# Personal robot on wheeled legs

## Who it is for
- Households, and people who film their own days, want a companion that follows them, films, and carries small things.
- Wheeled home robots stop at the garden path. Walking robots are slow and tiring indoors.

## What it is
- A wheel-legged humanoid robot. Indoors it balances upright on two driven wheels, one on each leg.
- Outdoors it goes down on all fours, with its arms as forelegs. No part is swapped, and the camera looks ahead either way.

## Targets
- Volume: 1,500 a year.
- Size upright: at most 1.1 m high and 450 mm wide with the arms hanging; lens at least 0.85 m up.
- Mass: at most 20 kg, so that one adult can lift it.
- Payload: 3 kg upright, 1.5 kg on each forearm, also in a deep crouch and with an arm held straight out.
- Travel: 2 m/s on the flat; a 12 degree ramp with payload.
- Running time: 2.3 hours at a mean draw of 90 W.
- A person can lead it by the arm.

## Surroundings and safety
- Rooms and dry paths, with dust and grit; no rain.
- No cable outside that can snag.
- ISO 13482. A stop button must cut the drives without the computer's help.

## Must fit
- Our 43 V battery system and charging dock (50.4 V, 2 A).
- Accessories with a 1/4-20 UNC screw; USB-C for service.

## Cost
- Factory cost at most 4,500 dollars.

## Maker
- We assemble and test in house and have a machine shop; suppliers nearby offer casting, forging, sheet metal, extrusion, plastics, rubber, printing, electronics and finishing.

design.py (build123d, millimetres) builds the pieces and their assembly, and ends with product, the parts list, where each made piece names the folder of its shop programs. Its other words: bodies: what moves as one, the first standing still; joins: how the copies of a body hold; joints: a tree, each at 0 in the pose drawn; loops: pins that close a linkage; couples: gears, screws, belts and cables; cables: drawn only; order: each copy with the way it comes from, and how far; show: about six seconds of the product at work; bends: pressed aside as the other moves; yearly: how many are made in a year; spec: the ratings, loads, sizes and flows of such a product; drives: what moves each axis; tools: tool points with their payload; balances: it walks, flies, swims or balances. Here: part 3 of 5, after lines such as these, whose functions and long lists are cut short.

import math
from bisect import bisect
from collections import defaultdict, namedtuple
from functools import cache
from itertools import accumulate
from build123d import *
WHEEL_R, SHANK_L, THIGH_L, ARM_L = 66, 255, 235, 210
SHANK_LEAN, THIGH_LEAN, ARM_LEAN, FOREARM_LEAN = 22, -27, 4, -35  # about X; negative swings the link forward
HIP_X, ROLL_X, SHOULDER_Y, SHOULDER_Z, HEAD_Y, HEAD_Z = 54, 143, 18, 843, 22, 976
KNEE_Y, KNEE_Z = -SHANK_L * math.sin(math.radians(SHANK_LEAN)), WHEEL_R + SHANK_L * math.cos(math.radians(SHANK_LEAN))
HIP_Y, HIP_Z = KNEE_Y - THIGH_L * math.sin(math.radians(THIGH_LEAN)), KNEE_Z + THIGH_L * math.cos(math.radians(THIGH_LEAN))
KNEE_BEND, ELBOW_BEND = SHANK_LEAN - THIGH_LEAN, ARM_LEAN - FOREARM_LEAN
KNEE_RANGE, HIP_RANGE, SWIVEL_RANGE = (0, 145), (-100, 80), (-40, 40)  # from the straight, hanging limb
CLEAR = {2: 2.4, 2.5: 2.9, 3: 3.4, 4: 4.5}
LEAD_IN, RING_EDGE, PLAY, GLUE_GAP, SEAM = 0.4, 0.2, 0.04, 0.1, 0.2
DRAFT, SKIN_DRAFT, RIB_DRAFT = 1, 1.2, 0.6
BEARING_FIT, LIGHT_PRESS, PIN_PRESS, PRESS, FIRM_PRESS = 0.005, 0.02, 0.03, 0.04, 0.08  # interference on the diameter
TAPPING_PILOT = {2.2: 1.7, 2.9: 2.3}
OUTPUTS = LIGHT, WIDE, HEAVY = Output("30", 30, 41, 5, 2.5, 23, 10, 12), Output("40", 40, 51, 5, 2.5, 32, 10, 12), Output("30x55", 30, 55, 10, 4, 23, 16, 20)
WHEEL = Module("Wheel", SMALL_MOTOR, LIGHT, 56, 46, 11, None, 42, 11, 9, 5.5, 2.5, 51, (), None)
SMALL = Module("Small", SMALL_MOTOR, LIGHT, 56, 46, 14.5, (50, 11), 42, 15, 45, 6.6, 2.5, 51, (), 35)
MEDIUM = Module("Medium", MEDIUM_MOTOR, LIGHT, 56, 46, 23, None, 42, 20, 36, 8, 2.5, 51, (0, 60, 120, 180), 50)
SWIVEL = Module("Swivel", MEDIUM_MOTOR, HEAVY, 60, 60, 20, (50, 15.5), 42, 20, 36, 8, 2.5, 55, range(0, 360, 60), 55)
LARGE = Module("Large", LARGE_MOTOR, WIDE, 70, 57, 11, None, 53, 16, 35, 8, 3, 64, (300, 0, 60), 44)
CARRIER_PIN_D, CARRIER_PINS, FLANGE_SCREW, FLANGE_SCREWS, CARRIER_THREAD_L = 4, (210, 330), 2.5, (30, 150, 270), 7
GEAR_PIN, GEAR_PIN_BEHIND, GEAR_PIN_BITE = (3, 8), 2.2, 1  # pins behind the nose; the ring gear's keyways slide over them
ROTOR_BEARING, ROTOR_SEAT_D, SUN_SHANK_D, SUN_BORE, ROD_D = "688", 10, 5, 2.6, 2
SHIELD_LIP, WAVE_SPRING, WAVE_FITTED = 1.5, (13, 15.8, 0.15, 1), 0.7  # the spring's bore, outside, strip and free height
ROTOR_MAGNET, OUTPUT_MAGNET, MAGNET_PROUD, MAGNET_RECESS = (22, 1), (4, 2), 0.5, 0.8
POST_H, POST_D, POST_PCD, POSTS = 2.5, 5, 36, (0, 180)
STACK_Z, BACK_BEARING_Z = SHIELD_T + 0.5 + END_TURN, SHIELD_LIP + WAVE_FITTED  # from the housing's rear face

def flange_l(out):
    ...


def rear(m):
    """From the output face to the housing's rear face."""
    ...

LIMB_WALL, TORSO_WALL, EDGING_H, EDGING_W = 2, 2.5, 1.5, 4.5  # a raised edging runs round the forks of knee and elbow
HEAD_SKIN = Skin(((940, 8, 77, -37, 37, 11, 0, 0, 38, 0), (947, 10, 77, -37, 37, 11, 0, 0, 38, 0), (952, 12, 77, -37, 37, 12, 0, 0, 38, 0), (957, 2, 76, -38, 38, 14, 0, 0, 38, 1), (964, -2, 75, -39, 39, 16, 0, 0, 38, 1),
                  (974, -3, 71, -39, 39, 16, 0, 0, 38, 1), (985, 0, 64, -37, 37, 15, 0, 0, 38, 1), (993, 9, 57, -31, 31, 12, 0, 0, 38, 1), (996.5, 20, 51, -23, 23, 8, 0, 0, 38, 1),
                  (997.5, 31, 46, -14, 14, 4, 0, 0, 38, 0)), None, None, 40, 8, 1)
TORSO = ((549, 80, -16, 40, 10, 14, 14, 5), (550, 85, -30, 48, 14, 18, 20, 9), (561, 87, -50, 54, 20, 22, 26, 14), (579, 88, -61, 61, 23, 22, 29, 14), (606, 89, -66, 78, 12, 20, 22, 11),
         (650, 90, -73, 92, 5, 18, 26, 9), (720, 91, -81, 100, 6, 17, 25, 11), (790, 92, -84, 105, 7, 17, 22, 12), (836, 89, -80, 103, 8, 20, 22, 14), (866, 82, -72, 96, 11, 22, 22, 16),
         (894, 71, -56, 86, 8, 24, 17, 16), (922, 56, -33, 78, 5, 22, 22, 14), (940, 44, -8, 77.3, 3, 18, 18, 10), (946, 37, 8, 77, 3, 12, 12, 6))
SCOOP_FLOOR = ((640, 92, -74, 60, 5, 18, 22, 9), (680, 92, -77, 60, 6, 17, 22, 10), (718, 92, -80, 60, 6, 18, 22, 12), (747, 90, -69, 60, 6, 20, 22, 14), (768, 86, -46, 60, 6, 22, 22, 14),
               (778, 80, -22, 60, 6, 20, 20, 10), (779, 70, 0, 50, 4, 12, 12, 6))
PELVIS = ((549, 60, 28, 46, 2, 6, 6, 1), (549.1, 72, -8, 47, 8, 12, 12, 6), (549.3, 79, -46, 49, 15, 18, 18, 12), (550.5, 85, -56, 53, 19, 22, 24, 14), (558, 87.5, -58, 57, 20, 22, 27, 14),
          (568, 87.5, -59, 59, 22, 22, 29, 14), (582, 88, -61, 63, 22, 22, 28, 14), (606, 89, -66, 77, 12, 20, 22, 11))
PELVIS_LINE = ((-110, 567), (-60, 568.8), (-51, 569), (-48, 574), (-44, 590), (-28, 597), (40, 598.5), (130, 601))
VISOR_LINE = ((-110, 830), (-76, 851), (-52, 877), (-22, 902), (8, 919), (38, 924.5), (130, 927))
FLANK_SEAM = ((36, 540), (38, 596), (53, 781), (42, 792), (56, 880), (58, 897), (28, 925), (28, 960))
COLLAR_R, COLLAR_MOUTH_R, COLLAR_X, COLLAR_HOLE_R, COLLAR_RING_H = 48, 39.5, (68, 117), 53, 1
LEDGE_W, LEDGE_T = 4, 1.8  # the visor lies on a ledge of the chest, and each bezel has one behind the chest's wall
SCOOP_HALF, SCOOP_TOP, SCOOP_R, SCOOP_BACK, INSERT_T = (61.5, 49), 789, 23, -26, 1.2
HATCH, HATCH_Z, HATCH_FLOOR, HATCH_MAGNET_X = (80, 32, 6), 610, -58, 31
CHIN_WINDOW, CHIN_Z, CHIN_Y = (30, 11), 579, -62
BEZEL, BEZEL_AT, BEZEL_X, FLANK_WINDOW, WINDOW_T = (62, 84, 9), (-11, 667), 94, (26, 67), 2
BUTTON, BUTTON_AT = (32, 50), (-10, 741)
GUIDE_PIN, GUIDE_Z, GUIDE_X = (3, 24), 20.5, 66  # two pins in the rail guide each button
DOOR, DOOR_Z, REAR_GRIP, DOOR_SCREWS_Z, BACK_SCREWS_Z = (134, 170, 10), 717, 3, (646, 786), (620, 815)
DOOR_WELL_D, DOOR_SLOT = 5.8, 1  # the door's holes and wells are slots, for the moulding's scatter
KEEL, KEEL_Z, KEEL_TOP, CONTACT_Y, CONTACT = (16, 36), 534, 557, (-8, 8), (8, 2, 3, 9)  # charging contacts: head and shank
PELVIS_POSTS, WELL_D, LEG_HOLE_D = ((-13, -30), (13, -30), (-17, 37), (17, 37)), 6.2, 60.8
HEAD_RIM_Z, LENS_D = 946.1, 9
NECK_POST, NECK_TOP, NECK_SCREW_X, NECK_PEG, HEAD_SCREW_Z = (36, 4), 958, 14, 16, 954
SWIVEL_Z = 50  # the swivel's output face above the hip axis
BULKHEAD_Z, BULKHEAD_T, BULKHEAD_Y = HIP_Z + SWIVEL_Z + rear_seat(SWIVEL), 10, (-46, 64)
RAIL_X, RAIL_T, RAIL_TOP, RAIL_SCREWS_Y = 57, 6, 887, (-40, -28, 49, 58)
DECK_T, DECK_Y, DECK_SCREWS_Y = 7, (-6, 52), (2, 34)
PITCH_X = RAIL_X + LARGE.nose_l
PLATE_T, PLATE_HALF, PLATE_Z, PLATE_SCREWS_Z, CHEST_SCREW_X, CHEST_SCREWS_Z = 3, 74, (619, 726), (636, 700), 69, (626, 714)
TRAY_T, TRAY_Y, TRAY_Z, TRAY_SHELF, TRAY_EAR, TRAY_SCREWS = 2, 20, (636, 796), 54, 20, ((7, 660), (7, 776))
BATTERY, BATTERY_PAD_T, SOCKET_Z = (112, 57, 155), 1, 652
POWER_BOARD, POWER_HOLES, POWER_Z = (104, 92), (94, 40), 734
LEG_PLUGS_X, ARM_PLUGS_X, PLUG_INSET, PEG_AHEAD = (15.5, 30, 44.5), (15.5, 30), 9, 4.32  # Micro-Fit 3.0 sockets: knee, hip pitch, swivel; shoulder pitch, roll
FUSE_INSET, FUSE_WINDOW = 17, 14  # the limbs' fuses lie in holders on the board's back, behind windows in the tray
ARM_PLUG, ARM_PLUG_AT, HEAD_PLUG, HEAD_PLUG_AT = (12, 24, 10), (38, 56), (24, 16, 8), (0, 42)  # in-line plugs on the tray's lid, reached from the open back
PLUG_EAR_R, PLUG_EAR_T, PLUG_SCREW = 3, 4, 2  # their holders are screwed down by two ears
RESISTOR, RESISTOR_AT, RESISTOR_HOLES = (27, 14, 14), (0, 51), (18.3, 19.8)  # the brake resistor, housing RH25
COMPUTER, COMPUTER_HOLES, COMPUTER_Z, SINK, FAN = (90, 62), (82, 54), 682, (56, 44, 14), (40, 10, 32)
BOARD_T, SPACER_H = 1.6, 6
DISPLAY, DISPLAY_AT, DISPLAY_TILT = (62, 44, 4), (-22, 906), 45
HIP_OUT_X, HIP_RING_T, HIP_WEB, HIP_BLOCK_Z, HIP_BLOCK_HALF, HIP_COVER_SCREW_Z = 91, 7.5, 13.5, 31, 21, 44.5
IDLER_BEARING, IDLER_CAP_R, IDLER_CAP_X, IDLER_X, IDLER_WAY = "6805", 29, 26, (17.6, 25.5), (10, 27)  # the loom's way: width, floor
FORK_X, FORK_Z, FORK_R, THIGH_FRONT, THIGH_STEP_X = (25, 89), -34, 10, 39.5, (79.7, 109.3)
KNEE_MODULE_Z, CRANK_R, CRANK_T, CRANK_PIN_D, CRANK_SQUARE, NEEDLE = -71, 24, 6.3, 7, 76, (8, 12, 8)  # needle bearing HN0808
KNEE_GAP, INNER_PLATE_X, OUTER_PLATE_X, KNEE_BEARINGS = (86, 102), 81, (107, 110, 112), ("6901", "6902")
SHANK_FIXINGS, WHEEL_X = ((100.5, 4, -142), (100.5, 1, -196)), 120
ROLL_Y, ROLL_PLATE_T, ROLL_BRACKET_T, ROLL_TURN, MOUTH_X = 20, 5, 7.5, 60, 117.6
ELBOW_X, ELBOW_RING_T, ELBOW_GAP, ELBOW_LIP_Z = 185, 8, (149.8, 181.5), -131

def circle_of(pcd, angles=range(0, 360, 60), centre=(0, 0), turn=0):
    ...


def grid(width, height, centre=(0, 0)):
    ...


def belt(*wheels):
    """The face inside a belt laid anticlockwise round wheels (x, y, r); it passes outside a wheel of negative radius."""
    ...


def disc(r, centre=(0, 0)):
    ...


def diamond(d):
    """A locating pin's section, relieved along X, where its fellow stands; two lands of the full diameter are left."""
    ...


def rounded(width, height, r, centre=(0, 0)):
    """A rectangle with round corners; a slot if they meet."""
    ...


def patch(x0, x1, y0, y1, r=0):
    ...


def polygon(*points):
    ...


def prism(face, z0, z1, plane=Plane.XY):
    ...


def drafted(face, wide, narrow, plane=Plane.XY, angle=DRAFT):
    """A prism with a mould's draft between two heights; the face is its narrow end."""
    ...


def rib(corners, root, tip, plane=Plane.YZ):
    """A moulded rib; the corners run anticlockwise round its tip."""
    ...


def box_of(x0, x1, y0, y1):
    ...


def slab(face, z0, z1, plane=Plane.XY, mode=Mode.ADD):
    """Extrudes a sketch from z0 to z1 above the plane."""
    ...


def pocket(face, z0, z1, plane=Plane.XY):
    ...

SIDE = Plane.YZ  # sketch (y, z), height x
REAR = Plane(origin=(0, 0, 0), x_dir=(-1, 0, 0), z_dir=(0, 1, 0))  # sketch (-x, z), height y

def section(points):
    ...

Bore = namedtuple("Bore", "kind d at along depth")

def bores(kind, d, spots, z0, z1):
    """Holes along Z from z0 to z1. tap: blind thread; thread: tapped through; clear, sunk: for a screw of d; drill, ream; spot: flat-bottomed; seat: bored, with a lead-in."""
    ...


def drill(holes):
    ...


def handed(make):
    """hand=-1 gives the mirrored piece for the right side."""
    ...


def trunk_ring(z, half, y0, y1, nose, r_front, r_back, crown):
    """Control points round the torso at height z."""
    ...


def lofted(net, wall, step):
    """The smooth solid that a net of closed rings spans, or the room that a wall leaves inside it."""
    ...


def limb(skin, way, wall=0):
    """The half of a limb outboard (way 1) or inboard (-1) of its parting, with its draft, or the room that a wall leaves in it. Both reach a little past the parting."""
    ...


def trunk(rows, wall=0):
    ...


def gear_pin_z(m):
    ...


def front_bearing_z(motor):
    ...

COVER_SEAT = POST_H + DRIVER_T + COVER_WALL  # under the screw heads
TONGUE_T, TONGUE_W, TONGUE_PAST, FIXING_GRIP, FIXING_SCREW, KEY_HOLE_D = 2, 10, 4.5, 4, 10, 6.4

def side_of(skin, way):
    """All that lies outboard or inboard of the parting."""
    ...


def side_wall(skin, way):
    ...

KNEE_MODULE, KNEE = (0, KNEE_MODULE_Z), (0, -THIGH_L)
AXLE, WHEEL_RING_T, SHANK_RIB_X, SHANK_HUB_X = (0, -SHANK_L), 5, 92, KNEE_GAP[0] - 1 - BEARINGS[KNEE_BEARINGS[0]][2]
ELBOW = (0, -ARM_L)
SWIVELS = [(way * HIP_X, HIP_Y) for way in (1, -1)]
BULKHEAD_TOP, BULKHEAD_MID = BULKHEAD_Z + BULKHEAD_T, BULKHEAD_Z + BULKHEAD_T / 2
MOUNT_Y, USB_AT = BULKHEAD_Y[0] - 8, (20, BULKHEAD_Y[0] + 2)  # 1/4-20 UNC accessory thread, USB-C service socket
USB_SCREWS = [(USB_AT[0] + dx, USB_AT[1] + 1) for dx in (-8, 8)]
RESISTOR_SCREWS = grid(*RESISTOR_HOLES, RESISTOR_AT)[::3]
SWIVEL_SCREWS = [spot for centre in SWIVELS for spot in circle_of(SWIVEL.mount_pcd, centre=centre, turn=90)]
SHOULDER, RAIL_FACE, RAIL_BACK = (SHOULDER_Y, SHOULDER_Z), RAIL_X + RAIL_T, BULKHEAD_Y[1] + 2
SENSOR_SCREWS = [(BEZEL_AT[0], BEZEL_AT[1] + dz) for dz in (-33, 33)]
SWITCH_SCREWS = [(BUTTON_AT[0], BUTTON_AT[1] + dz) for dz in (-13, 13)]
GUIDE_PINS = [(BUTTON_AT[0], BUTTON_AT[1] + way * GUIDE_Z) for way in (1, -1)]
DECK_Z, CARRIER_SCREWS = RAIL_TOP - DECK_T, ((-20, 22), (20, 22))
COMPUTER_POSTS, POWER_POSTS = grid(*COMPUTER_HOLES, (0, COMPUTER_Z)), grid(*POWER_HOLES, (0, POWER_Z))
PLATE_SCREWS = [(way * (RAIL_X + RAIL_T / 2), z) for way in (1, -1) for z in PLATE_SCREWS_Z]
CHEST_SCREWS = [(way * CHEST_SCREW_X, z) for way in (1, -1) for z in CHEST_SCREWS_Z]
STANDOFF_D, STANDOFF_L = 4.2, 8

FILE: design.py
@cache
def make_board_plate():
    """Lies flat: X across the robot, Y up."""
    with BuildPart() as plate:
        with BuildSketch():
            with Locations((0, sum(PLATE_Z) / 2)):
                RectangleRounded(2 * PLATE_HALF, PLATE_Z[1] - PLATE_Z[0], 4)
            with Locations((0, COMPUTER_Z)):
                RectangleRounded(60, 60, 8, mode=Mode.SUBTRACT)
            with Locations((0, PLATE_Z[0])):
                RectangleRounded(76, 30, 6, mode=Mode.SUBTRACT)
            with Locations(*PLATE_SCREWS, *CHEST_SCREWS):
                Circle(CLEAR[3] / 2, mode=Mode.SUBTRACT)
            with Locations(*COMPUTER_POSTS):
                Circle(STANDOFF_D / 2, mode=Mode.SUBTRACT)
        extrude(amount=PLATE_T)
    return plate.part


TRAY_R, TRAY_LID, SOCKET, SOCKET_T = 2, 50, (16.4, 8.6, 25), 4  # inner bend radius, top flange; XT60 panel socket with its screw distance, and its flange
SOCKET_WINDOW = (SOCKET[0] + 1.6, SOCKET[1] + 1.6)  # the countersunk screws centre the socket in it
TRAY_HALF, TRAY_EAR_Z = RAIL_X - TRAY_T - TRAY_R, (TRAY_Z[0] + 12, TRAY_Z[1] - 12)
SOCKET_SCREWS = [(way * SOCKET[2] / 2, SOCKET_Z) for way in (1, -1)]
NECK_Y = (DECK_Y[1], DECK_Y[1] + NECK_POST[1])
KEY_WAY_R, KEY_WAYS = 3, [(x, y) for x, y in SWIVEL_SCREWS if y > TRAY_Y and abs(x) < RAIL_X]  # a key reaches the swivels' screws through the shelf


def fuse_windows():
    rows = ((LEG_PLUGS_X, -1), (ARM_PLUGS_X, 1))
    return [rounded(spots[-1] - spots[0] + 10, FUSE_WINDOW, 3, (hand * (spots[0] + spots[-1]) / 2, POWER_Z + way * (POWER_BOARD[1] / 2 - FUSE_INSET))) for spots, way in rows for hand in (1, -1)]


def plug_ears(size, at=(0, 0)):
    return [(at[0] + way * (size[0] / 2 + PLUG_EAR_R), at[1]) for way in (1, -1)]


PLUG_SCREWS = [*plug_ears(HEAD_PLUG, HEAD_PLUG_AT), *[(way * x, y) for x, y in plug_ears(ARM_PLUG, ARM_PLUG_AT) for way in (1, -1)]]


def neck_peg(more=0):
    return rounded(NECK_PEG + 2 * more, NECK_POST[1] + 2 * more, more, (0, sum(NECK_Y) / 2))


@cache
def make_battery_tray():
    (z0, z1), out, y = TRAY_Z, TRAY_R + TRAY_T, TRAY_Y + TRAY_T
    with BuildPart() as tray:
        channel = patch(TRAY_Y, 120, z0, z1, out) - patch(y, 130, z0 + TRAY_T, z1 - TRAY_T, TRAY_R) - patch(TRAY_Y + TRAY_SHELF, 140, z0 - 1, z1) - patch(TRAY_Y + TRAY_LID, 140, z1 - 10, z1 + 1)
        slab(channel.faces()[0], -TRAY_HALF, TRAY_HALF, SIDE)
        ears = patch(-RAIL_X, RAIL_X, -40, y, out) - patch(TRAY_T - RAIL_X, RAIL_X - TRAY_T, -50, TRAY_Y, TRAY_R) - patch(-70, 70, -60, y - TRAY_EAR)
        slab(ears.faces()[0], *TRAY_EAR_Z)
        for window in (rounded(*SOCKET_WINDOW, 1, (0, SOCKET_Z)), *fuse_windows()):
            pocket(window, TRAY_Y, y, REAR)
        pocket(neck_peg(0.2), z1 - TRAY_T, z1)
        for x, at in KEY_WAYS:
            pocket(belt((x, at, KEY_WAY_R), (x, TRAY_Y - 5, KEY_WAY_R)) if at < y + out else disc(KEY_WAY_R, (x, at)), z0, z0 + out + TRAY_T)
        drill([*[Bore("drill", STANDOFF_D, (x, TRAY_Y, z), (0, 1, 0), TRAY_T) for x, z in POWER_POSTS], *[Bore("drill", STANDOFF_D, (-RAIL_X, *spot), (1, 0, 0), 2 * RAIL_X) for spot in TRAY_SCREWS], *tray_holes()])
    return tray.part


@cache
def make_battery_pad():
    """Self-adhesive foam on the pack's front, between it and the tray's fasteners; it comes out with the pack."""
    with BuildPart() as pad:
        slab(rounded(BATTERY[0] - 8, BATTERY[2] - 8, 4, (0, TRAY_Z[0] + TRAY_T + BATTERY[2] / 2)), 0, BATTERY_PAD_T)
        pocket(rounded(*SOCKET_WINDOW, 1, (0, SOCKET_Z)), 0, BATTERY_PAD_T)
    return pad.part


def tray_holes():
    return [*[Bore("sunk", 2.5, (x, TRAY_Y + TRAY_T, z), (0, -1, 0), TRAY_T) for x, z in SOCKET_SCREWS], *bores("thread", PLUG_SCREW, PLUG_SCREWS, TRAY_Z[1], TRAY_Z[1] - TRAY_T)]


@cache
def make_board(size, holes):
    with BuildPart() as board:
        with BuildSketch():
            RectangleRounded(*size, 3)
            with GridLocations(*holes, 2, 2):
                Circle(1.6, mode=Mode.SUBTRACT)
        extrude(amount=BOARD_T)
    return board.part


def make_power_board():
    end = POWER_BOARD[1] / 2 - PLUG_INSET + PEG_AHEAD
    pegs = [(0, end), *[(hand * x, way * end) for spots, way in ((LEG_PLUGS_X, -1), (ARM_PLUGS_X, 1)) for x in spots for hand in (1, -1)]]
    with BuildPart() as board:
        add(make_board(POWER_BOARD, POWER_HOLES))
        drill(bores("drill", 3, pegs, BOARD_T, 0))
    return board.part


SINK_BASE, SINK_FIN, SINK_FINS, SINK_RIB = 3, 1.2, (-27.4, -23.2, -9.6, -5.8, -1.9, 1.9, 5.8, 9.6, 23.2, 27.4), 6
FAN_SCREWS, MODULE_H = grid(FAN[2], FAN[2]), 6


def sink_section():
    ribs = sorted([(x, SINK_FIN) for x in SINK_FINS] + [(way * FAN[2] / 2, SINK_RIB) for way in (1, -1)], reverse=True)
    teeth = [p for x, w in ribs for p in ((x + w / 2, SINK_BASE), (x + w / 2, SINK[2]), (x - w / 2, SINK[2]), (x - w / 2, SINK_BASE))]
    return [(-SINK[0] / 2, 0), (SINK[0] / 2, 0), *teeth[1:-1]]


def sink_holes():
    return bores("clear", 3, FAN_SCREWS, SINK[2], 0)


@cache
def make_heat_sink():
    with BuildPart() as sink:
        slab(polygon(*sink_section()), -SINK[1] / 2, SINK[1] / 2, REAR)
        drill(sink_holes())
    return sink.part


# ---- Bought units, by their outlines and mounting holes
@cache
def make_battery():
    with BuildPart() as battery:
        Box(*BATTERY, align=(Align.CENTER, Align.MIN, Align.MIN))
        fillet(battery.edges(), 4)
        pocket(rounded(*SOCKET[:2], 1, (0, SOCKET_Z - TRAY_Z[0] - TRAY_T)), 0, 8, REAR)
        pocket(rounded(70, 18, 8, (0, BATTERY[2] - 30)), BATTERY[1] - 8, BATTERY[1], REAR)  # grip
    return battery.part


@cache
def make_battery_socket():
    with BuildPart() as socket:
        slab(rounded(SOCKET[2] + 7, 12, 6), 0, SOCKET_T)
        slab(rounded(SOCKET[0] - 0.4, SOCKET[1] - 0.4, 1), -10.5, 8)
        drill(bores("thread", 2.5, [(x, 0) for x, _ in SOCKET_SCREWS], SOCKET_T, 0))
    return socket.part


@cache
def make_computer():
    with BuildPart() as computer:
        add(make_board(COMPUTER, COMPUTER_HOLES))
        slab(patch(-30, 30, -22, 22, 1), BOARD_T, BOARD_T + MODULE_H)
        for x in (-36, 36):
            slab(patch(x - 3, x + 3, -18, 18), BOARD_T, BOARD_T + 5)  # sockets
        drill(bores("thread", 3, FAN_SCREWS, BOARD_T + MODULE_H, 0))
    return computer.part


@cache
def make_fan():
    size, thick, _ = FAN
    with BuildPart() as fan:
        slab(rounded(size, size, 4) - (disc(size / 2 - 1) - disc(9)), 0, thick)
        for angle in range(0, 360, 60):
            slab(patch(8, size / 2 - 0.5, -1, 1).rotate(Axis.Z, angle), 1, thick - 1)
        drill(bores("clear", 3, FAN_SCREWS, thick, 0))
    return fan.part


@cache
def make_flank_sensor():
    with BuildPart() as sensor:
        slab(rounded(20, 74, 4), 0, 2)
        slab(rounded(20, 58, 9), 2, 21)
        drill(bores("clear", 3, [(0, z - BEZEL_AT[1]) for _, z in SENSOR_SCREWS], 2, 0))
    return sensor.part


SWITCH_H, STEM, STEM_SUNK, STEM_HELD, STROKE = 14, (5, 12), 4, 5, 1.5  # the plunger, its length in the switch and in the button
STEM_X = RAIL_FACE + SWITCH_H - STEM_SUNK


@cache
def make_push_switch():
    with BuildPart() as switch:
        slab(rounded(16, 33, 4), 0, 2)
        slab(rounded(16, 17, 2), 2, SWITCH_H)
        pocket(disc(STEM[0] / 2 + PLAY), SWITCH_H - STEM_SUNK - STROKE, SWITCH_H)
        drill(bores("clear", 3, [(0, z - BUTTON_AT[1]) for _, z in SWITCH_SCREWS], 2, 0))
    return switch.part


def stem_profile(more=0):
    """The plunger ends in a knob, over which the button snaps."""
    r, end = STEM[0] / 2 + more, STEM[1] + more
    return [(0, 0), (r, 0), (r, end - STEM_HELD), (r - 0.4, end - STEM_HELD + 0.4), (r - 0.4, end - 3), (r, end - 2.6), (r, end, 0.6), (0, end)]


@cache
def make_plunger():
    with BuildPart() as plunger:
        revolve(section(stem_profile()), Axis.Z)
    return plunger.part


@cache
def make_brake_resistor():
    length, width, height = RESISTOR
    with BuildPart() as resistor:
        slab(rounded(length, width, 1), 0, height)
        for x, y in RESISTOR_SCREWS:
            slab(rounded(7, 14, 2, (x - RESISTOR_AT[0], (y - RESISTOR_AT[1]) * 0.65)), 0, 2)
        slab(disc(1, (0, height / 2)), -length / 2 - 8, length / 2 + 8, SIDE)  # terminals
        drill(bores("clear", 3, [(x - RESISTOR_AT[0], y - RESISTOR_AT[1]) for x, y in RESISTOR_SCREWS], 2, 0))
    return resistor.part


@cache
def make_usb_socket():
    with BuildPart() as socket:
        slab(patch(-11, 11, -2, 6, 1), 0, 2)
        slab(rounded(9, 3.3, 1.65, (0, 2)), -10, 5, REAR)
        pocket(rounded(8.3, 2.6, 1.3, (0, 2)), -10, -3.5, REAR)  # USB-C
        drill(bores("clear", 2, [(x - USB_AT[0], y - USB_AT[1]) for x, y in USB_SCREWS], 2, 0))
    return socket.part


@cache
def make_block(width, depth, height, r=1):
    """Display, microphone array, antenna foil and small sensor, standing on Z = 0."""
    with BuildPart() as block:
        with BuildSketch():
            RectangleRounded(width, depth, r)
        extrude(amount=height)
    return block.part


@cache
def make_diamond_pin(d, length):
    with BuildPart() as pin:
        slab(diamond(d), 0, length / 2)
        slab(disc((d + LIGHT_PRESS) / 2), length / 2, length)
    return pin.part


@cache
def make_plug(size):
    with BuildPart() as plug:
        add(make_block(*size))
        slab(belt(*[(*spot, PLUG_EAR_R) for spot in plug_ears(size)]), 0, PLUG_EAR_T)
        drill(bores("clear", PLUG_SCREW, plug_ears(size), PLUG_EAR_T, 0))
    return plug.part


def contact_profile():
    head, thick, shank, length = CONTACT
    return [(0, length), ((shank - PLAY) / 2, length, LEAD_IN), ((shank - PLAY) / 2, 0), (head / 2, 0), (head / 2, -thick, 0.5), (0, -thick)]


@cache
def make_charging_contact():
    with BuildPart() as contact:
        revolve(section(contact_profile()), Axis.Z)
    return contact.part


# ---- Torso covers. Chest, back and pelvis are moulded, and part where the flanks are widest
def region(line, far, shift=(0, 0)):
    """All that lies between a parting line and the far corners, right across the robot."""
    points, spans = [(y + shift[0], z + shift[1]) for y, z in line], len(line) - 2
    curve = Edge.make_bspline(points, [0, 0, *range(spans + 1), spans, spans], 2)
    return prism(Face(Wire([curve, *Wire.make_polygon([points[-1], *far, points[0]], close=False).edges()])), -120, 120, SIDE)


def below(line, shift=0):
    return region(line, [(line[-1][0], 500), (line[0][0], 500)], (0, shift))


def behind_seam(shift=0):
    return region(FLANK_SEAM, [(140, FLANK_SEAM[-1][1]), (140, FLANK_SEAM[0][1])], (shift, 0))


def collar_holes():
    mouth = lambda way: Plane((way * 60, *SHOULDER), z_dir=(way, 0, 0)) * Solid.make_cylinder(COLLAR_HOLE_R, 40)
    return [mouth(1), mouth(-1)]


def scoop_outline(more, back):
    (low, high), r = SCOOP_HALF, SCOOP_R
    face = belt((low - r, 690, r + more), (high - r, SCOOP_TOP - r, r + more), (r - high, SCOOP_TOP - r, r + more), (r - low, 690, r + more))
    return drafted(face, -110, back + more, REAR)


def scoop_vents():
    """The fan's inlet."""
    return [prism(rounded(4.5, 6, 2, (x, SCOOP_TOP - 5)), SCOOP_BACK - 3, SCOOP_BACK + 4, REAR) for x in range(-28, 29, 7)]


def flank_prism(face, x0, x1, way):
    return prism(face, *sorted((way * x0, way * x1)), SIDE)


def bezel_face(more=0):
    return rounded(BEZEL[0] + 2 * more, BEZEL[1] + 2 * more, BEZEL[2] + more, BEZEL_AT)


def slot_face(size, centre, more=0):
    return rounded(size[0] + 2 * more, size[1] + 2 * more, min(size) / 2 + more, centre)


def hatch_face(more=0):
    return rounded(HATCH[0] + 2 * more, HATCH[1] + 2 * more, HATCH[2] + more, (0, HATCH_Z))


HATCH_MAGNETS, MAGNET = [(way * HATCH_MAGNET_X, HATCH_Z) for way in (1, -1)], (6, 1.5)
CHIN_SENSOR, CHEST_PILOT_DEPTHS = (22, 7, 5), (9, 16)


def chin_face(more=0):
    return slot_face(CHIN_WINDOW, (0, CHIN_Z), more)


def scoop_hollow(wall=0):
    return scoop_outline(wall, SCOOP_BACK) - trunk(SCOOP_FLOOR, wall)


def hatch_recess(wall=0):
    return drafted(hatch_face(0.4 + wall), -90, HATCH_FLOOR + wall, REAR)


def flank_openings(way):
    return [flank_prism(face, 70, 100, way) for face in (bezel_face(0.15), slot_face(BUTTON, BUTTON_AT, 0.6))]


def visor_ledge():
    """A second wall inside the chest's, from below the visor's edge upward."""
    return trunk(TORSO, TORSO_WALL / 2) - trunk(TORSO, TORSO_WALL + LEDGE_T) - below(VISOR_LINE, -LEDGE_W)


@cache
def make_chest():
    plate, seat = BULKHEAD_Y[0] - PLATE_T, CHIN_Y + WINDOW_T
    sensor = lambda more: rounded(CHIN_SENSOR[0] + 2 * more, CHIN_SENSOR[1] + 2 * more, 1 + more, (0, CHIN_Z))
    pads = [scoop_hollow(TORSO_WALL), hatch_recess(TORSO_WALL), drafted(sensor(1.6), -90, seat + CHIN_SENSOR[2], REAR), *[drafted(disc(2.9, spot), -90, plate, REAR) for spot in CHEST_SCREWS]]
    with BuildPart() as chest:
        add(trunk(TORSO))
        loft([REAR.offset(CHIN_Y + 8) * chin_face(6), REAR.offset(CHIN_Y) * chin_face(1.2)])
        add([scoop_hollow(), hatch_recess()], mode=Mode.SUBTRACT)
        add(trunk(TORSO, TORSO_WALL).cut(*pads), mode=Mode.SUBTRACT)
        add(visor_ledge())
        add(below(VISOR_LINE) + (trunk(TORSO, TORSO_WALL + GLUE_GAP) & below(VISOR_LINE, LEDGE_W)), mode=Mode.INTERSECT)
        add([below(PELVIS_LINE, SEAM), behind_seam(-SEAM), *collar_holes()], mode=Mode.SUBTRACT)
        add([*flank_openings(1), *flank_openings(-1)], mode=Mode.SUBTRACT)
        add([prism(chin_face(0.1), -90, seat, REAR), drafted(sensor(0.03), -50, seat - 1, REAR), *scoop_vents(),
             prism(disc(8.5, (0, BULKHEAD_MID)), -90, -50, REAR), prism(rounded(13, 7, 3.5, (-USB_AT[0], BULKHEAD_TOP + 2)), -90, -50, REAR)], mode=Mode.SUBTRACT)
        add([drafted(disc(TAPPING_PILOT[2.9] / 2 - (depth - 3) * math.tan(math.radians(DRAFT)), spot), plate, plate - depth, REAR) for spot, depth in zip(CHEST_SCREWS, 2 * CHEST_PILOT_DEPTHS)], mode=Mode.SUBTRACT)
        drill([Bore("spot", MAGNET[0] + 0.1, (x, HATCH_FLOOR, z), (0, 1, 0), MAGNET[1]) for x, z in HATCH_MAGNETS])
    return chest.part


def scoop_cup():
    """The insert before the chest's face trims it."""
    cup = scoop_outline(-GLUE_GAP, SCOOP_BACK) - scoop_outline(-GLUE_GAP - INSERT_T, SCOOP_BACK)
    return cup.cut(Pos(0, -0.2, 0.2) * trunk(SCOOP_FLOOR), prism(patch(-80, 80, -120, 0), 640, 722), *scoop_vents())


@cache
def make_scoop_insert():
    with BuildPart() as insert:
        add(scoop_cup())
        add(trunk(TORSO, INSERT_T), mode=Mode.INTERSECT)
    return insert.part


@cache
def hatch_blank():
    """The hatch before the chest's face trims it: hollow behind, with two bosses for its magnets."""
    bosses = [drafted(disc(MAGNET[0] / 2 + 1.2, spot), -90, HATCH_FLOOR + 1, REAR) for spot in HATCH_MAGNETS]
    with BuildPart() as blank:
        add(drafted(hatch_face(), -90, HATCH_FLOOR, REAR))
        add((drafted(hatch_face(-2), HATCH_FLOOR + 1, -75, REAR) & trunk(TORSO, LIMB_WALL)).cut(*bosses), mode=Mode.SUBTRACT)
        pocket(rounded(14, 6, 1, (0, HATCH_Z - HATCH[1] / 2)), HATCH_FLOOR - 3, HATCH_FLOOR, REAR)  # a notch for a fingernail in its lower edge
        drill([Bore("spot", MAGNET[0] + 0.1, (x, HATCH_FLOOR, z), (0, -1, 0), MAGNET[1]) for x, z in HATCH_MAGNETS])
    return blank.part


@cache
def make_hatch():
    with BuildPart() as hatch:
        add(hatch_blank())
        add(trunk(TORSO), mode=Mode.INTERSECT)
    return hatch.part


def bezel_hollow(wall=0):
    """Cores out the raised frame from behind."""
    ends = ((82, 5), (BEZEL_X - WINDOW_T - 1.6 + wall, -0.4))
    return Solid.make_loft([(SIDE.offset(x) * slot_face(FLANK_WINDOW, BEZEL_AT, more + wall)).outer_wire() for x, more in ends], ruled=True)


@handed
def make_bezel():
    window = lambda more: slot_face(FLANK_WINDOW, BEZEL_AT, more)
    with BuildPart() as bezel:
        add(drafted(bezel_face(-0.2), 80, 100, SIDE))
        add(trunk(TORSO), mode=Mode.INTERSECT)
        loft([SIDE.offset(86) * rounded(44, 80, 17, BEZEL_AT), SIDE.offset(BEZEL_X) * rounded(FLANK_WINDOW[0] + 4, FLANK_WINDOW[1] + 4, FLANK_WINDOW[0] / 2 + 1.5, BEZEL_AT)])
        add(flank_prism(bezel_face(2), 70, 100, 1) & trunk(TORSO, TORSO_WALL + GLUE_GAP))
        add([trunk(TORSO, TORSO_WALL + LEDGE_T), bezel_hollow()], mode=Mode.SUBTRACT)
        pocket(window(0.1), BEZEL_X - WINDOW_T, 100, SIDE)
        pocket(window(-2), 70, 100, SIDE)
    return bezel.part


@cache
def make_window(size):
    with BuildPart() as window:
        with BuildSketch():
            SlotOverall(max(size), min(size), rotation=90 * (size[1] > size[0]))
        extrude(amount=WINDOW_T)
    return window.part


BUTTON_BACK, FINGER = 87, (5, 1)  # two fingers snap over the plunger's knob: their width and thickness


@handed
def make_button():
    (y, z), (width, thick), r, end = BUTTON_AT, FINGER, STEM[0] / 2 + 0.03, STEM_X + STEM[1] + 0.03
    neck, back = end - STEM_HELD + 0.5, BUTTON_BACK + 0.5
    finger = [(back, r), (end - 2.6, r), (end - 3, r - 0.4), (neck + 0.6, r - 0.4), (neck, r), (neck, r + thick), (back, r + thick + 0.1)]
    with BuildPart() as button:
        add(drafted(slot_face(BUTTON, BUTTON_AT), 95, BUTTON_BACK, SIDE))
        add(trunk(TORSO), mode=Mode.INTERSECT)
        for side in (1, -1):
            slab(polygon(*[(-x, z + side * out) for x, out in finger]), y - width / 2, y + width / 2, REAR)
        slab(rounded(width, 2, 0, BUTTON_AT), end, back, SIDE)
        add([drafted(disc(GUIDE_PIN[0] / 2 + 1.3, spot), back, GUIDE_X, SIDE, RIB_DRAFT) for spot in GUIDE_PINS])
        add([drafted(disc(GUIDE_PIN[0] / 2 + 0.05, spot), GUIDE_X, GUIDE_X + 18, SIDE, RIB_DRAFT) for spot in GUIDE_PINS], mode=Mode.SUBTRACT)
    return button.part


def collar_ring_blank():
    """The ring before the torso's face trims it; it narrows inward, for draft."""
    low, high, lean = 45, 95, 50 * math.tan(math.radians(RIB_DRAFT))
    wall = section([(COLLAR_R + 1.1 + lean, low), (COLLAR_HOLE_R - 0.03 - lean, low), (COLLAR_HOLE_R - 0.03, high), (COLLAR_R + 1.1, high)])
    return Plane((0, *SHOULDER), x_dir=(0, 1, 0), z_dir=(1, 0, 0)) * Solid.revolve(wall, 360, Axis.Z) - trunk(TORSO, TORSO_WALL)


@handed
def make_collar_ring():
    """Lines the shoulder's opening, and stands a little proud of the torso."""
    with BuildPart() as ring:
        add(collar_ring_blank())
        add(trunk(TORSO, -COLLAR_RING_H), mode=Mode.INTERSECT)
    return ring.part


def door_face(more=0):
    return rounded(DOOR[0] + 2 * more, DOOR[1] + 2 * more, DOOR[2] + more, (0, DOOR_Z))


def rail_screws(heights):
    return [(way * (RAIL_X + RAIL_T / 2), z) for way in (1, -1) for z in heights]


def back_wells(wall=0):
    return [drafted(disc(WELL_D / 2 + wall, spot), 120, RAIL_BACK + (0 if wall else REAR_GRIP), REAR) for spot in rail_screws(BACK_SCREWS_Z)]


SPEAKER, SPEAKER_AT = (28, 6), (0, 92, 838)


@cache
def make_back():
    (_, y, z), r = SPEAKER_AT, SPEAKER[0] / 2
    seat = drafted(disc(r + 1.2, (0, z)), 120, y - 2.5, REAR) - drafted(disc(r - 1.5, (0, z)), y - 5, 120, REAR)
    slots = [rounded(2.4, 14, 1.2, (x, z)) for x in range(-8, 9, 4)] + [rounded(22, 3, 1.5, (way * 36, z)) for way in (1, -1) for z in range(824, 855, 6)]
    with BuildPart() as back:
        add(trunk(TORSO))
        add(trunk(TORSO, TORSO_WALL).cut(seat, *back_wells(1.6)), mode=Mode.SUBTRACT)
        add(behind_seam(SEAM), mode=Mode.INTERSECT)
        add(below(VISOR_LINE, -0.1), mode=Mode.INTERSECT)
        add([below(PELVIS_LINE, SEAM), *collar_holes(), prism(door_face(0.4), 62, 120, REAR), *back_wells(), *[prism(slot, y, 120, REAR) for slot in slots]], mode=Mode.SUBTRACT)
        drill([*[Bore("clear", 3, (x, RAIL_BACK, z), (0, 1, 0), REAR_GRIP) for x, z in rail_screws(BACK_SCREWS_Z)], Bore("spot", SPEAKER[0] + 0.1, SPEAKER_AT, (0, -1, 0), 6)])
    return back.part


def door_wells(wall=0):
    r = DOOR_WELL_D / 2 + wall
    return [drafted(rounded(2 * r, 2 * r + DOOR_SLOT, r, spot), 120, RAIL_BACK + (0 if wall else REAR_GRIP), REAR, RIB_DRAFT) for spot in rail_screws(DOOR_SCREWS_Z)]


@cache
def make_battery_door():
    pack = TRAY_Y + TRAY_T + BATTERY_PAD_T + BATTERY[1]
    ribs = [rib(box_of(x - 0.6, x + 0.6, 660, 750), 110, pack, REAR) for x in (-30, 30)]
    with BuildPart() as door:
        add(drafted(door_face(-0.6), 62, 120, REAR))
        add(trunk(TORSO), mode=Mode.INTERSECT)
        add(trunk(TORSO, TORSO_WALL).cut(*door_wells(0.95), *ribs), mode=Mode.SUBTRACT)
        add(door_wells(), mode=Mode.SUBTRACT)
        for spot in rail_screws(DOOR_SCREWS_Z):
            pocket(rounded(CLEAR[3], CLEAR[3] + DOOR_SLOT, CLEAR[3] / 2, spot), RAIL_BACK, RAIL_BACK + REAR_GRIP, REAR)
    return door.part


def pelvis_wells(wall=0):
    return [drafted(disc(WELL_D / 2 + wall, spot), KEEL_Z, BULKHEAD_Z - (0 if wall else TORSO_WALL)) for spot in PELVIS_POSTS]


def keel(wall=0):
    """The charging keel under the pelvis, or its hollow."""
    ends = [(KEEL_Z + 1.4 * wall, 0.3 * wall), (KEEL_TOP + wall, 4.6 + 0.25 * wall)]
    return Solid.make_loft([Plane.XY.offset(z) * rounded(KEEL[0] + 2 * (more - wall), KEEL[1] + 2 * (more - wall), KEEL[0] / 2 - 1 + more - wall, (0, HIP_Y)).outer_wire() for z, more in ends])


@cache
def pelvis_body(wall=0):
    """The belly rises toward the front, as the thighs do at the end of their swing."""
    slope, floor = math.tan(math.radians(-HIP_RANGE[0] - 90)), PELVIS[0][0]
    start = HIP_Y + (HIP_Z + THIGH_FRONT * math.hypot(1, slope) - floor) / slope - 2
    raised = lambda x, y, z: (x, y, z + slope * max(start - y, 0) * max(1 - (z - floor) / 33, 0))
    return lofted([[raised(*point) for point in trunk_ring(*row)] for row in PELVIS], wall, 4)


@cache
def make_pelvis_cover():
    floor = PELVIS[0][0]
    with BuildPart() as pelvis:
        add([pelvis_body(), keel()])
        add([pelvis_body(TORSO_WALL), keel(TORSO_WALL)], mode=Mode.SUBTRACT)
        add(below(PELVIS_LINE, -SEAM), mode=Mode.INTERSECT)
        add([(post & pelvis_body(1.2)) + (post & prism(disc(60), floor + 20, BULKHEAD_Z)) for post in pelvis_wells(1.5)])
        add(pelvis_wells(), mode=Mode.SUBTRACT)
        drill([*bores("drill", LEG_HOLE_D, SWIVELS, floor - 1, floor + 20), *bores("clear", 3, PELVIS_POSTS, BULKHEAD_Z, BULKHEAD_Z - TORSO_WALL),
               *bores("drill", CONTACT[2], [(0, HIP_Y + y) for y in CONTACT_Y], KEEL_Z, KEEL_Z + 4)])
    return pelvis.part


MICROPHONES = [(x, 4) for x in (-22, 22)]  # sound holes


@cache
def make_visor():
    with BuildPart() as visor:
        add(trunk(TORSO))
        add([trunk(TORSO, TORSO_WALL), below(VISOR_LINE, 0.1)], mode=Mode.SUBTRACT)
        pocket(patch(-NECK_POST[0] / 2 - 1, NECK_POST[0] / 2 + 1, NECK_Y[0] - 9, NECK_Y[1] + 1, 2), 935, 950)
        drill(bores("drill", 1.6, MICROPHONES, 950, 930))
    return visor.part

DISPLAY_PLANE = Plane((0, *DISPLAY_AT), x_dir=(1, 0, 0), z_dir=(0, -math.sin(math.radians(DISPLAY_TILT)), math.cos(math.radians(DISPLAY_TILT))))  # the display's back
CARRIER_HALF, CARRIER_BACK, MIC_ARRAY, ANTENNA = 32, 30, (60, 12, 3), (22, 9, 0.3)


def carrier_body(wall=0):
    """A sloping desk for the display, with a shelf for the microphones; or the room under it."""
    top, foot = [(DISPLAY_AT[0] + k * math.cos(math.radians(DISPLAY_TILT)), DISPLAY_AT[1] + k * math.sin(math.radians(DISPLAY_TILT))) for k in (DISPLAY[1] / 2, -DISPLAY[1] / 2)]
    low, shelf, back = RAIL_TOP - wall, top[1] - wall, top[0] + 18
    side = polygon((foot[0] + wall, low), (back + 1 + wall, low), (back + wall, shelf), (top[0] + 0.4 * wall, shelf), (foot[0] + 1.4 * wall, foot[1]))
    return prism(side, -40, 40, SIDE) & rib(box_of(wall - CARRIER_HALF + 0.2, CARRIER_HALF - 0.2 - wall, -60, 60), low, shelf, Plane.XY)


@cache
def make_display_carrier():
    with BuildPart() as carrier:
        add(carrier_body())
        add(carrier_body(LIMB_WALL), mode=Mode.SUBTRACT)
        for way in (1, -1):
            slab(patch(*sorted((way * 15, way * CARRIER_HALF)), 13, CARRIER_BACK, 2), RAIL_TOP, RAIL_TOP + 3)
            slab(patch(*sorted((way * (CARRIER_HALF - 1.8), way * CARRIER_HALF)), 10, 16), RAIL_TOP, RAIL_TOP + 3)
        pocket(patch(-12, 12, DISPLAY_AT[0] - 3, DISPLAY_AT[0] + 6, 2), RAIL_TOP, RAIL_TOP + 40)
        drill(bores("clear", 3, CARRIER_SCREWS, RAIL_TOP + 3, RAIL_TOP))
    return carrier.part


# ---- Head: one smooth form in two shells. The camera flips behind the smoked front one, and stands with its drive on the flip axis
HEAD, HEAD_SHELL = Pos(0, HEAD_Y, HEAD_Z), Rot(0, 0, 90)
SERVO, SERVO_X, SERVO_SCREWS, HORN, SERVO_PLANE = (20, 22, 8), -32, ((-28, -13), (-16, -13)), (4, 5), Plane.XZ
CAMERA, CRADLE_T, HEAD_GRIP = (12, 10, 16), 2, 1.5  # the camera's width and depth, and the reach of its lens
HEAD_SCREWS = [(way * NECK_SCREW_X, HEAD_SCREW_Z) for way in (1, -1)]


def neck_outline():
    half, peg = NECK_POST[0] / 2, NECK_PEG / 2
    side = [(peg - 1, TRAY_Z[1] - TRAY_T + 0.5, 1), (peg + 5, TRAY_Z[1] + 6, -5), (half - 5, DECK_Z - 4, 5), (half - 3, NECK_TOP - 3, 3)]
    return belt(*side, *[(-x, z, r) for x, z, r in side[::-1]])


def neck_holes():
    return [*bores("clear", 3, [(x, RAIL_TOP - DECK_T / 2) for x, _ in HEAD_SCREWS], NECK_POST[1], 0), *bores("clear", 2, HEAD_SCREWS, NECK_POST[1], 0)]


@cache
def make_neck_post():
    """Screwed to the deck; its peg in the battery tray's lid takes the moment of a knock on the head. Lies flat: X across the robot, Y up."""
    with BuildPart() as post:
        slab(neck_outline(), 0, NECK_POST[1])
        drill(neck_holes())
    return post.part


def head_foot(way):
    """What lies above the visor; the rim rises by its draft."""
    return rib(box_of(-60, 60, HEAD_RIM_Z + 0.5, 1010), HEAD_SKIN.parting, HEAD_SKIN.parting + way * 48)


def head_wells(wall=0):
    return [drafted(disc(2.3 + wall, spot), 85, NECK_Y[1] + (0 if wall else HEAD_GRIP), SIDE) for spot in HEAD_SCREWS]


@cache
def make_head_shell(way):
    """Two screws from behind draw both shells on the neck post; the back carries the servo."""
    seat, servo = HEAD_Y + SERVO[2] / 2, [(-x, HEAD_Z + z) for x, z in SERVO_SCREWS]
    spots, tip = (servo, seat) if way > 0 else (HEAD_SCREWS, NECK_Y[0])
    posts = [drafted(disc(2.1, spot), side_wall(HEAD_SKIN, way), tip, SIDE, RIB_DRAFT) for spot in spots]
    with BuildPart() as shell:
        add(limb(HEAD_SKIN, way))
        add(limb(HEAD_SKIN, way, LIMB_WALL).cut(*posts, *(head_wells(1.2) if way > 0 else ())), mode=Mode.SUBTRACT)
        add(head_foot(way), mode=Mode.INTERSECT)
        add([post & side_of(HEAD_SKIN, -way) for post in posts])
        drill([Bore("spot", TAPPING_PILOT[2.2], (tip, *spot), (way, 0, 0), 8) for spot in spots])
        if way > 0:
            add(head_wells(), mode=Mode.SUBTRACT)
            drill([Bore("clear", 2, (NECK_Y[1], *spot), (1, 0, 0), HEAD_GRIP) for spot in HEAD_SCREWS])
    return shell.part


def horn_face(more=0):
    """The servo's output shaft, with a flat."""
    return disc(HORN[0] / 2 + more) & patch(-5, 5, -5, HORN[0] / 2 - 0.7 + more)


@cache
def make_servo_output():
    with BuildPart() as output:
        slab(disc(HORN[0] / 2), 0, 4)
        slab(horn_face(), 4, 4 + HORN[1])
    return output.part


CRADLE_X = -CAMERA[0] / 2 - CRADLE_T


@cache
def make_camera_cradle():
    """A hub on the servo's shaft, and two cheeks that hold the camera. Lies flat: X to the rear, Y up."""
    width, depth, _ = CAMERA
    with BuildPart() as cradle:
        slab(rounded(depth + 2, width + 3.2, 1.5), 0, CRADLE_T)
        slab(disc(HORN[0] / 2 + 1.5), -3, 0)
        for way in (1, -1):
            slab(rounded(depth - 2, 1.5, 0, (0, way * (width / 2 + 0.85))), CRADLE_T, CRADLE_T + 3)
        pocket(horn_face(GLUE_GAP / 2), -3, CRADLE_T)
    return cradle.part


@cache
def make_camera():
    width, depth, reach = CAMERA
    with BuildPart() as camera:
        slab(rounded(width, width, 1), -depth / 2, depth / 2, REAR)
        slab(disc(LENS_D / 2), -reach, -depth / 2, REAR)
    return camera.part


@cache
def make_servo():
    with BuildPart() as servo:
        slab(patch(SERVO_X, SERVO_X + SERVO[0], 5 - SERVO[1], 5), -SERVO[2] / 2, SERVO[2] / 2)
        pocket(disc(HORN[0] / 2 + 0.1), SERVO_X + SERVO[0] - 4, SERVO_X + SERVO[0], SIDE)
        drill(bores("clear", 2, SERVO_SCREWS, SERVO[2] / 2, -SERVO[2] / 2))
    return servo.part


# ---- Where each copy stands, what it moves with, and the order in which it goes in
places, bodies, joins, joints, couples, drives, loops, cables = defaultdict(list), defaultdict(list, torso=[]), [], [], [], [], [], []
FLAT, ACROSS, FLIP = SIDE.location, REAR.location, Rot(0, 180, 0)
X, Y, Z = Vector(1, 0, 0), Vector(0, 1, 0), Vector(0, 0, 1)
HIP = Pos(0, HIP_Y, HIP_Z)
THIGH_AT = HIP * Rot(THIGH_LEAN, 0, 0)
SHANK_AT = Pos(0, KNEE_Y, KNEE_Z) * Rot(SHANK_LEAN, 0, 0)
ARM_AT = Pos(0, SHOULDER_Y, SHOULDER_Z) * Rot(ARM_LEAN, 0, 0)
FOREARM_AT = ARM_AT * Pos(0, 0, -ARM_L) * Rot(-ELBOW_BEND, 0, 0)
SCREW_NAMES = {"ISO4762": "Cap screw M", "ISO7380": "Button screw M", "ISO10642": "Countersunk screw M", "TAPPING": "Tapping screw "}
TURNED_ROUND = {**dict.fromkeys(("Hip bracket", "Roll plate", "Large housing"), Rot(0, 0, 180)), "Knee rod": Pos(0, 0, NEEDLE[2]) * FLIP,
                "Elbow liner": Pos(-sum(ELBOW_GAP), 0, 0)}  # so that they serve on the right side too
screw_kinds = {}


def axis_of(place):
    return Plane(place).z_dir


class Side:
    """Places copies as drawn for the left side, or mirrored for the right."""

    def __init__(self, word, hand):
        self.word, self.hand = word, hand

    def way(self, v):
        return Vector(v.X * self.hand, v.Y, v.Z)

    def put(self, piece, place, body):
        plane, piece = Plane(place), piece.replace("*", self.word)
        places[piece].append(Plane(self.way(plane.origin), x_dir=self.way(plane.x_dir) * self.hand, z_dir=self.way(plane.z_dir)).location * (TURNED_ROUND.get(piece, Pos()) if self.hand < 0 else Pos()))
        bodies[self.name(body)].append(copy := f"{piece}-{len(places[piece])}")
        return copy

    def name(self, body):
        return body if body in ("torso", "head", "hatch") else f"{self.word.lower()} {body}"

    def step(self, copies, way, travel):
        return {"put": [copies] if isinstance(copies, str) else list(copies), "from": tuple(self.way(way)), "travel": travel}

    def fit(self, piece, place, body, way, travel, *joined):
        """Places a copy that comes from way; joined: the other copy and how they are joined."""
        copy = self.put(piece, place, body)
        if joined:
            joins.append([copy, *joined])
        return copy, self.step(copy, way, travel)

    def group(self, name, steps, way, travel):
        return [{"group": self.name(name), "steps": steps}, self.step("@" + self.name(name), way, travel)]

    def screws(self, standard, d, length, frame, spots, z, body, down=False):
        """Screws whose heads bear at height z of the frame, and point down its Z axis unless turned over."""
        piece = f"{SCREW_NAMES[standard]}{d:g}x{length:g}"
        screw_kinds[piece] = (standard, d, length)
        spots = [frame * Pos(*spot, z) * (FLIP if down else Pos()) for spot in spots]
        return self.step([self.put(piece, spot, body) for spot in spots], axis_of(spots[0]), length + 2)

    def bearing(self, size, place, inner, outer, shaft, seat, *hows):
        """hows: how the inner and the outer ring are fixed; None lets a ring slide."""
        rings = self.put(f"Bearing {size} inner ring", place, inner), self.put(f"Bearing {size} outer ring", place, outer)
        joins.extend([ring, other, how] for ring, other, how in zip(rings, (shaft, seat), hows) if how)
        return rings

    def hinge(self, name, on, moves, place, axis, ends=None, posed=0, **more):
        joints.append({"name": self.name(name), "type": "hinge", "on": self.name(on), "moves": self.name(moves), "at": tuple(self.way(place.position)), "axis": tuple(axis),
                       **({"range": [end - posed for end in ends]} if ends else {}), **more})

    def cable(self, d, *points):
        """Points are (body, frame, x, y, z); the cable runs smoothly through them."""
        spots = [self.way((frame * Pos(*p)).position) for _, frame, *p in points]
        ahead = [(b - a).normalized() for a, b in zip(spots, spots[1:])]
        cables.append({"d": d, "finish": "black rubber", "through": [[self.name(p[0]), tuple(spot), tuple((a + b).normalized())] for p, spot, a, b in zip(points, spots, ahead[:1] + ahead, ahead + ahead[-1:])]})


LEFT, RIGHT = Side("Left", 1), Side("Right", -1)
SWITCHES = {LEFT: "Stop", RIGHT: "Power"}
# Module of each kind of joint; rated and peak torque in N m after the gearing (90%, the wheel's one stage 95%) or as the driver limits it, speed in degrees a second
Drive = namedtuple("Drive", "module rated peak speed")
DRIVES = {"hip swivel": Drive(SWIVEL, 13, 25, 690), "hip pitch": Drive(MEDIUM, 13, 33, 860), "knee": Drive(LARGE, 18, 40, 860),
          "wheel": Drive(WHEEL, 1.7, 4.5, 2400), "shoulder pitch": Drive(LARGE, 18, 25, 860), "shoulder roll": Drive(SMALL, 8, 20, 690), "elbow": Drive(SMALL, 8, 20, 860)}


def joint_module(side, joint, case, output, fixed, turning, axis, geared=None):
    """One module, built from the rear. case and output: where its fixed and its turning part stand. Returns its steps."""
    (m, rated, peak, speed), rotor_body, front = DRIVES[joint], f"{joint} rotor", axis_of(case)
    out, motor, gears, at = m.out, m.motor, Pos(0, 0, flange_l(LIGHT) - flange_l(m.out)), lambda z, frame=case: frame * Pos(0, 0, z - rear(m))
    housing, flange = side.put(f"{m.name} housing", case, fixed), side.put(f"Output flange {out.name}", output, turning)
    crossed = [side.put(f"Crossed roller {out.name} {ring} ring", at(rear(m) - flange_l(out)), body) for ring, body in (("inner", turning), ("outer", fixed))]
    ring, carrier, sun = (side.put(f"Reducer {m.ratio} {part}", frame * gears, body) for part, frame, body in (("ring gear", case, fixed), ("carrier", output, turning), ("sun", case, rotor_body)))
    stator, rotor, shaft = (side.put(f"{motor.name} {part}", at(0), body) for part, body in (("stator", fixed), ("rotor", rotor_body), ("rotor shaft", rotor_body)))
    shield = side.put(f"End shield {motor.stator_d}", at(0), fixed)
    bearings = [side.bearing(ROTOR_BEARING, at(z), rotor_body, fixed, shaft, seat, "press", None) for z, seat in ((front_bearing_z(motor), ring), (BACK_BEARING_Z, shield))]
    joins.extend([[crossed[0], flange, "glue"], [crossed[1], housing, "glue"], [ring, housing, "glue"], [carrier, flange, "press"], [sun, shaft, "press"], [shield, housing, "press"],
                  [stator, housing, "glue"], [rotor, shaft, "glue"]])
    pins = [case * Rot(0, 0, turn) * Pos(0, m.gear_d / 2 - GEAR_PIN_BITE, gear_pin_z(m)) * Rot(-90, 0, 0) for turn in (0, 180)]
    steps = [{"put": [housing]}, *([side.step(crossed, front, 20), side.fit("Bearing nut", case, fixed, front, 8)[1]] if out is HEAVY else [side.step(crossed, -front, 60)]), side.step(flange, front, 20),
             *[side.fit("Gear pin", pin, fixed, axis_of(pin), 12, housing, "press")[1] for pin in pins], side.step([ring, carrier, sun], -front, 60),
             side.screws("ISO10642", FLANGE_SCREW, out.screw_l, output, circle_of(out.pcd, FLANGE_SCREWS), 0, turning),
             *side.group(f"{joint} rotor set", [{"put": [shaft]}, side.step(rotor, -front, 35), side.step(bearings[0], front, 12), side.step(bearings[1], -front, 12)], -front, 40),
             side.step(stator, -front, 35),  # over the rotor, which a mandrel centres by its shaft: the large stator's terminal ring is narrower than its rotor
             side.fit("Wave spring", at(SHIELD_LIP + WAVE_FITTED / 2), fixed, -front, 10)[1], side.step(shield, -front, 12), side.fit("Rotor encoder magnet", at(0), rotor_body, -front, 8, shaft, "glue")[1]]
    if m.rod_l:
        rod, step = side.fit(f"Encoder rod {m.rod_l}", at(-MAGNET_PROUD), turning, -front, 60, flange, "glue")
        steps += [step, side.fit("Output encoder magnet", at(-MAGNET_PROUD), turning, -front, 8, rod, "glue")[1]]
    back = at(0) * FLIP
    steps += [side.fit("Driver board", back * Pos(0, 0, POST_H), fixed, -front, 10)[1], side.fit("Module cover", back, fixed, -front, 12)[1],
              side.screws("ISO4762", 2, 6, back, circle_of(POST_PCD, POSTS), COVER_SEAT, fixed),
              side.fit("Long output dowel" if out is HEAVY else "Output dowel", output * Pos(0, out.pcd / 2, -flange_l(out)), turning, front, 18, flange, "press")[1]]
    side.hinge(rotor_body, fixed, rotor_body, case, axis)
    couples.append({"follows": side.name(rotor_body), "drive": side.name(geared or joint), "ratio": m.ratio, "between": [sun, carrier], "unit": True})
    drives.append({"joint": side.name(joint), "by": [stator, rotor], "rated": rated, "peak": peak, "speed": speed, "brake": False})
    return steps


def output_screws(side, m, output, grip, body, standard="ISO10642"):
    return side.screws(standard, 4, max(length for length in (10, 12, 14, 16, 30) if length - grip <= flange_l(m.out) - 0.5), output, circle_of(m.out.pcd), grip, body)


def mount_screws(side, m, case, grip, body):
    return side.screws("ISO4762", m.screw, 12 if grip < 7 else 16, case, circle_of(m.mount_pcd), grip - m.nose_l, body)


def covers(side, limb_name, frame, body, fixings):
    halves = [side.fit(f"* {limb_name} {half} cover", frame, body, way, travel)[1] for half, way, travel in (("inner", -X, 110), ("outer", X, 45))]
    return halves + [side.screws("ISO7380", 3, FIXING_SCREW, frame * ACROSS, [(-x, z)], y + FIXING_GRIP, body) for x, y, z in fixings]


SWIVEL_AT = HIP * Pos(HIP_X, 0, SWIVEL_Z) * Rot(0, 0, 90) * FLIP
HIP_MODULE_AT = HIP * FLAT * Pos(0, 0, HIP_OUT_X)
KNEE_MODULE_AT = THIGH_AT * FLAT * Pos(*KNEE_MODULE, KNEE_GAP[0]) * Rot(0, 0, 90)
WHEEL_MODULE_AT = SHANK_AT * FLAT * Pos(*AXLE, WHEEL_X)
PITCH_MODULE_AT = FLAT * Pos(*SHOULDER, PITCH_X) * Rot(0, 0, 90)
ROLL_MODULE_AT = ARM_AT * ACROSS * Pos(-ROLL_X, 0, ROLL_Y)
ELBOW_MODULE_AT = ARM_AT * FLAT * Pos(*ELBOW, ELBOW_X)


def hip(side):
    bracket_at, pitch_out, cap = HIP * Pos(HIP_X, 0, 0), THIGH_AT * FLAT * Pos(0, 0, HIP_OUT_X), HIP * FLAT
    other = RIGHT if side is LEFT else LEFT
    side.hinge("hip swivel", "torso", "hip", SWIVEL_AT, Z * side.hand, SWIVEL_RANGE, after={other.name("hip swivel"): SWIVEL_RANGE[1] / 2})  # in a turn, one leg toes in as the other toes out
    side.hinge("hip pitch", "hip", "thigh", HIP_MODULE_AT, X, HIP_RANGE, THIGH_LEAN)
    steps = [*joint_module(side, "hip swivel", SWIVEL_AT, SWIVEL_AT, "torso", "hip", Z * side.hand), side.fit("Hip bracket", bracket_at, "hip", -Z, 10)[1],
             output_screws(side, SWIVEL, SWIVEL_AT, SWIVEL_Z - HIP_BLOCK_Z, "hip", "ISO7380"),
             *side.group("hip pitch module", joint_module(side, "hip pitch", HIP_MODULE_AT, pitch_out, "hip", "thigh", X), -X, 80), mount_screws(side, MEDIUM, HIP_MODULE_AT, HIP_RING_T, "hip")]
    idler, step = side.fit("Idler cap", cap, "hip", -X, 15)
    steps += [step, side.screws("ISO10642", MEDIUM.screw, 20, cap, circle_of(MEDIUM.mount_pcd, MEDIUM.rear_holes), IDLER_CAP_X, "hip", down=True)]
    for way, piece, turn in ((-1, "* hip cover", Pos()), (1, f"{other.word} hip cover", Rot(0, 0, 180))):
        steps += [side.fit(piece, bracket_at * turn, "hip", Y * way, 35)[1], side.screws("ISO7380", 3, 6, bracket_at * ACROSS, [(0, HIP_COVER_SCREW_Z)], way * (HIP_BLOCK_HALF + 2), "hip", down=way < 0)]
    return steps, idler
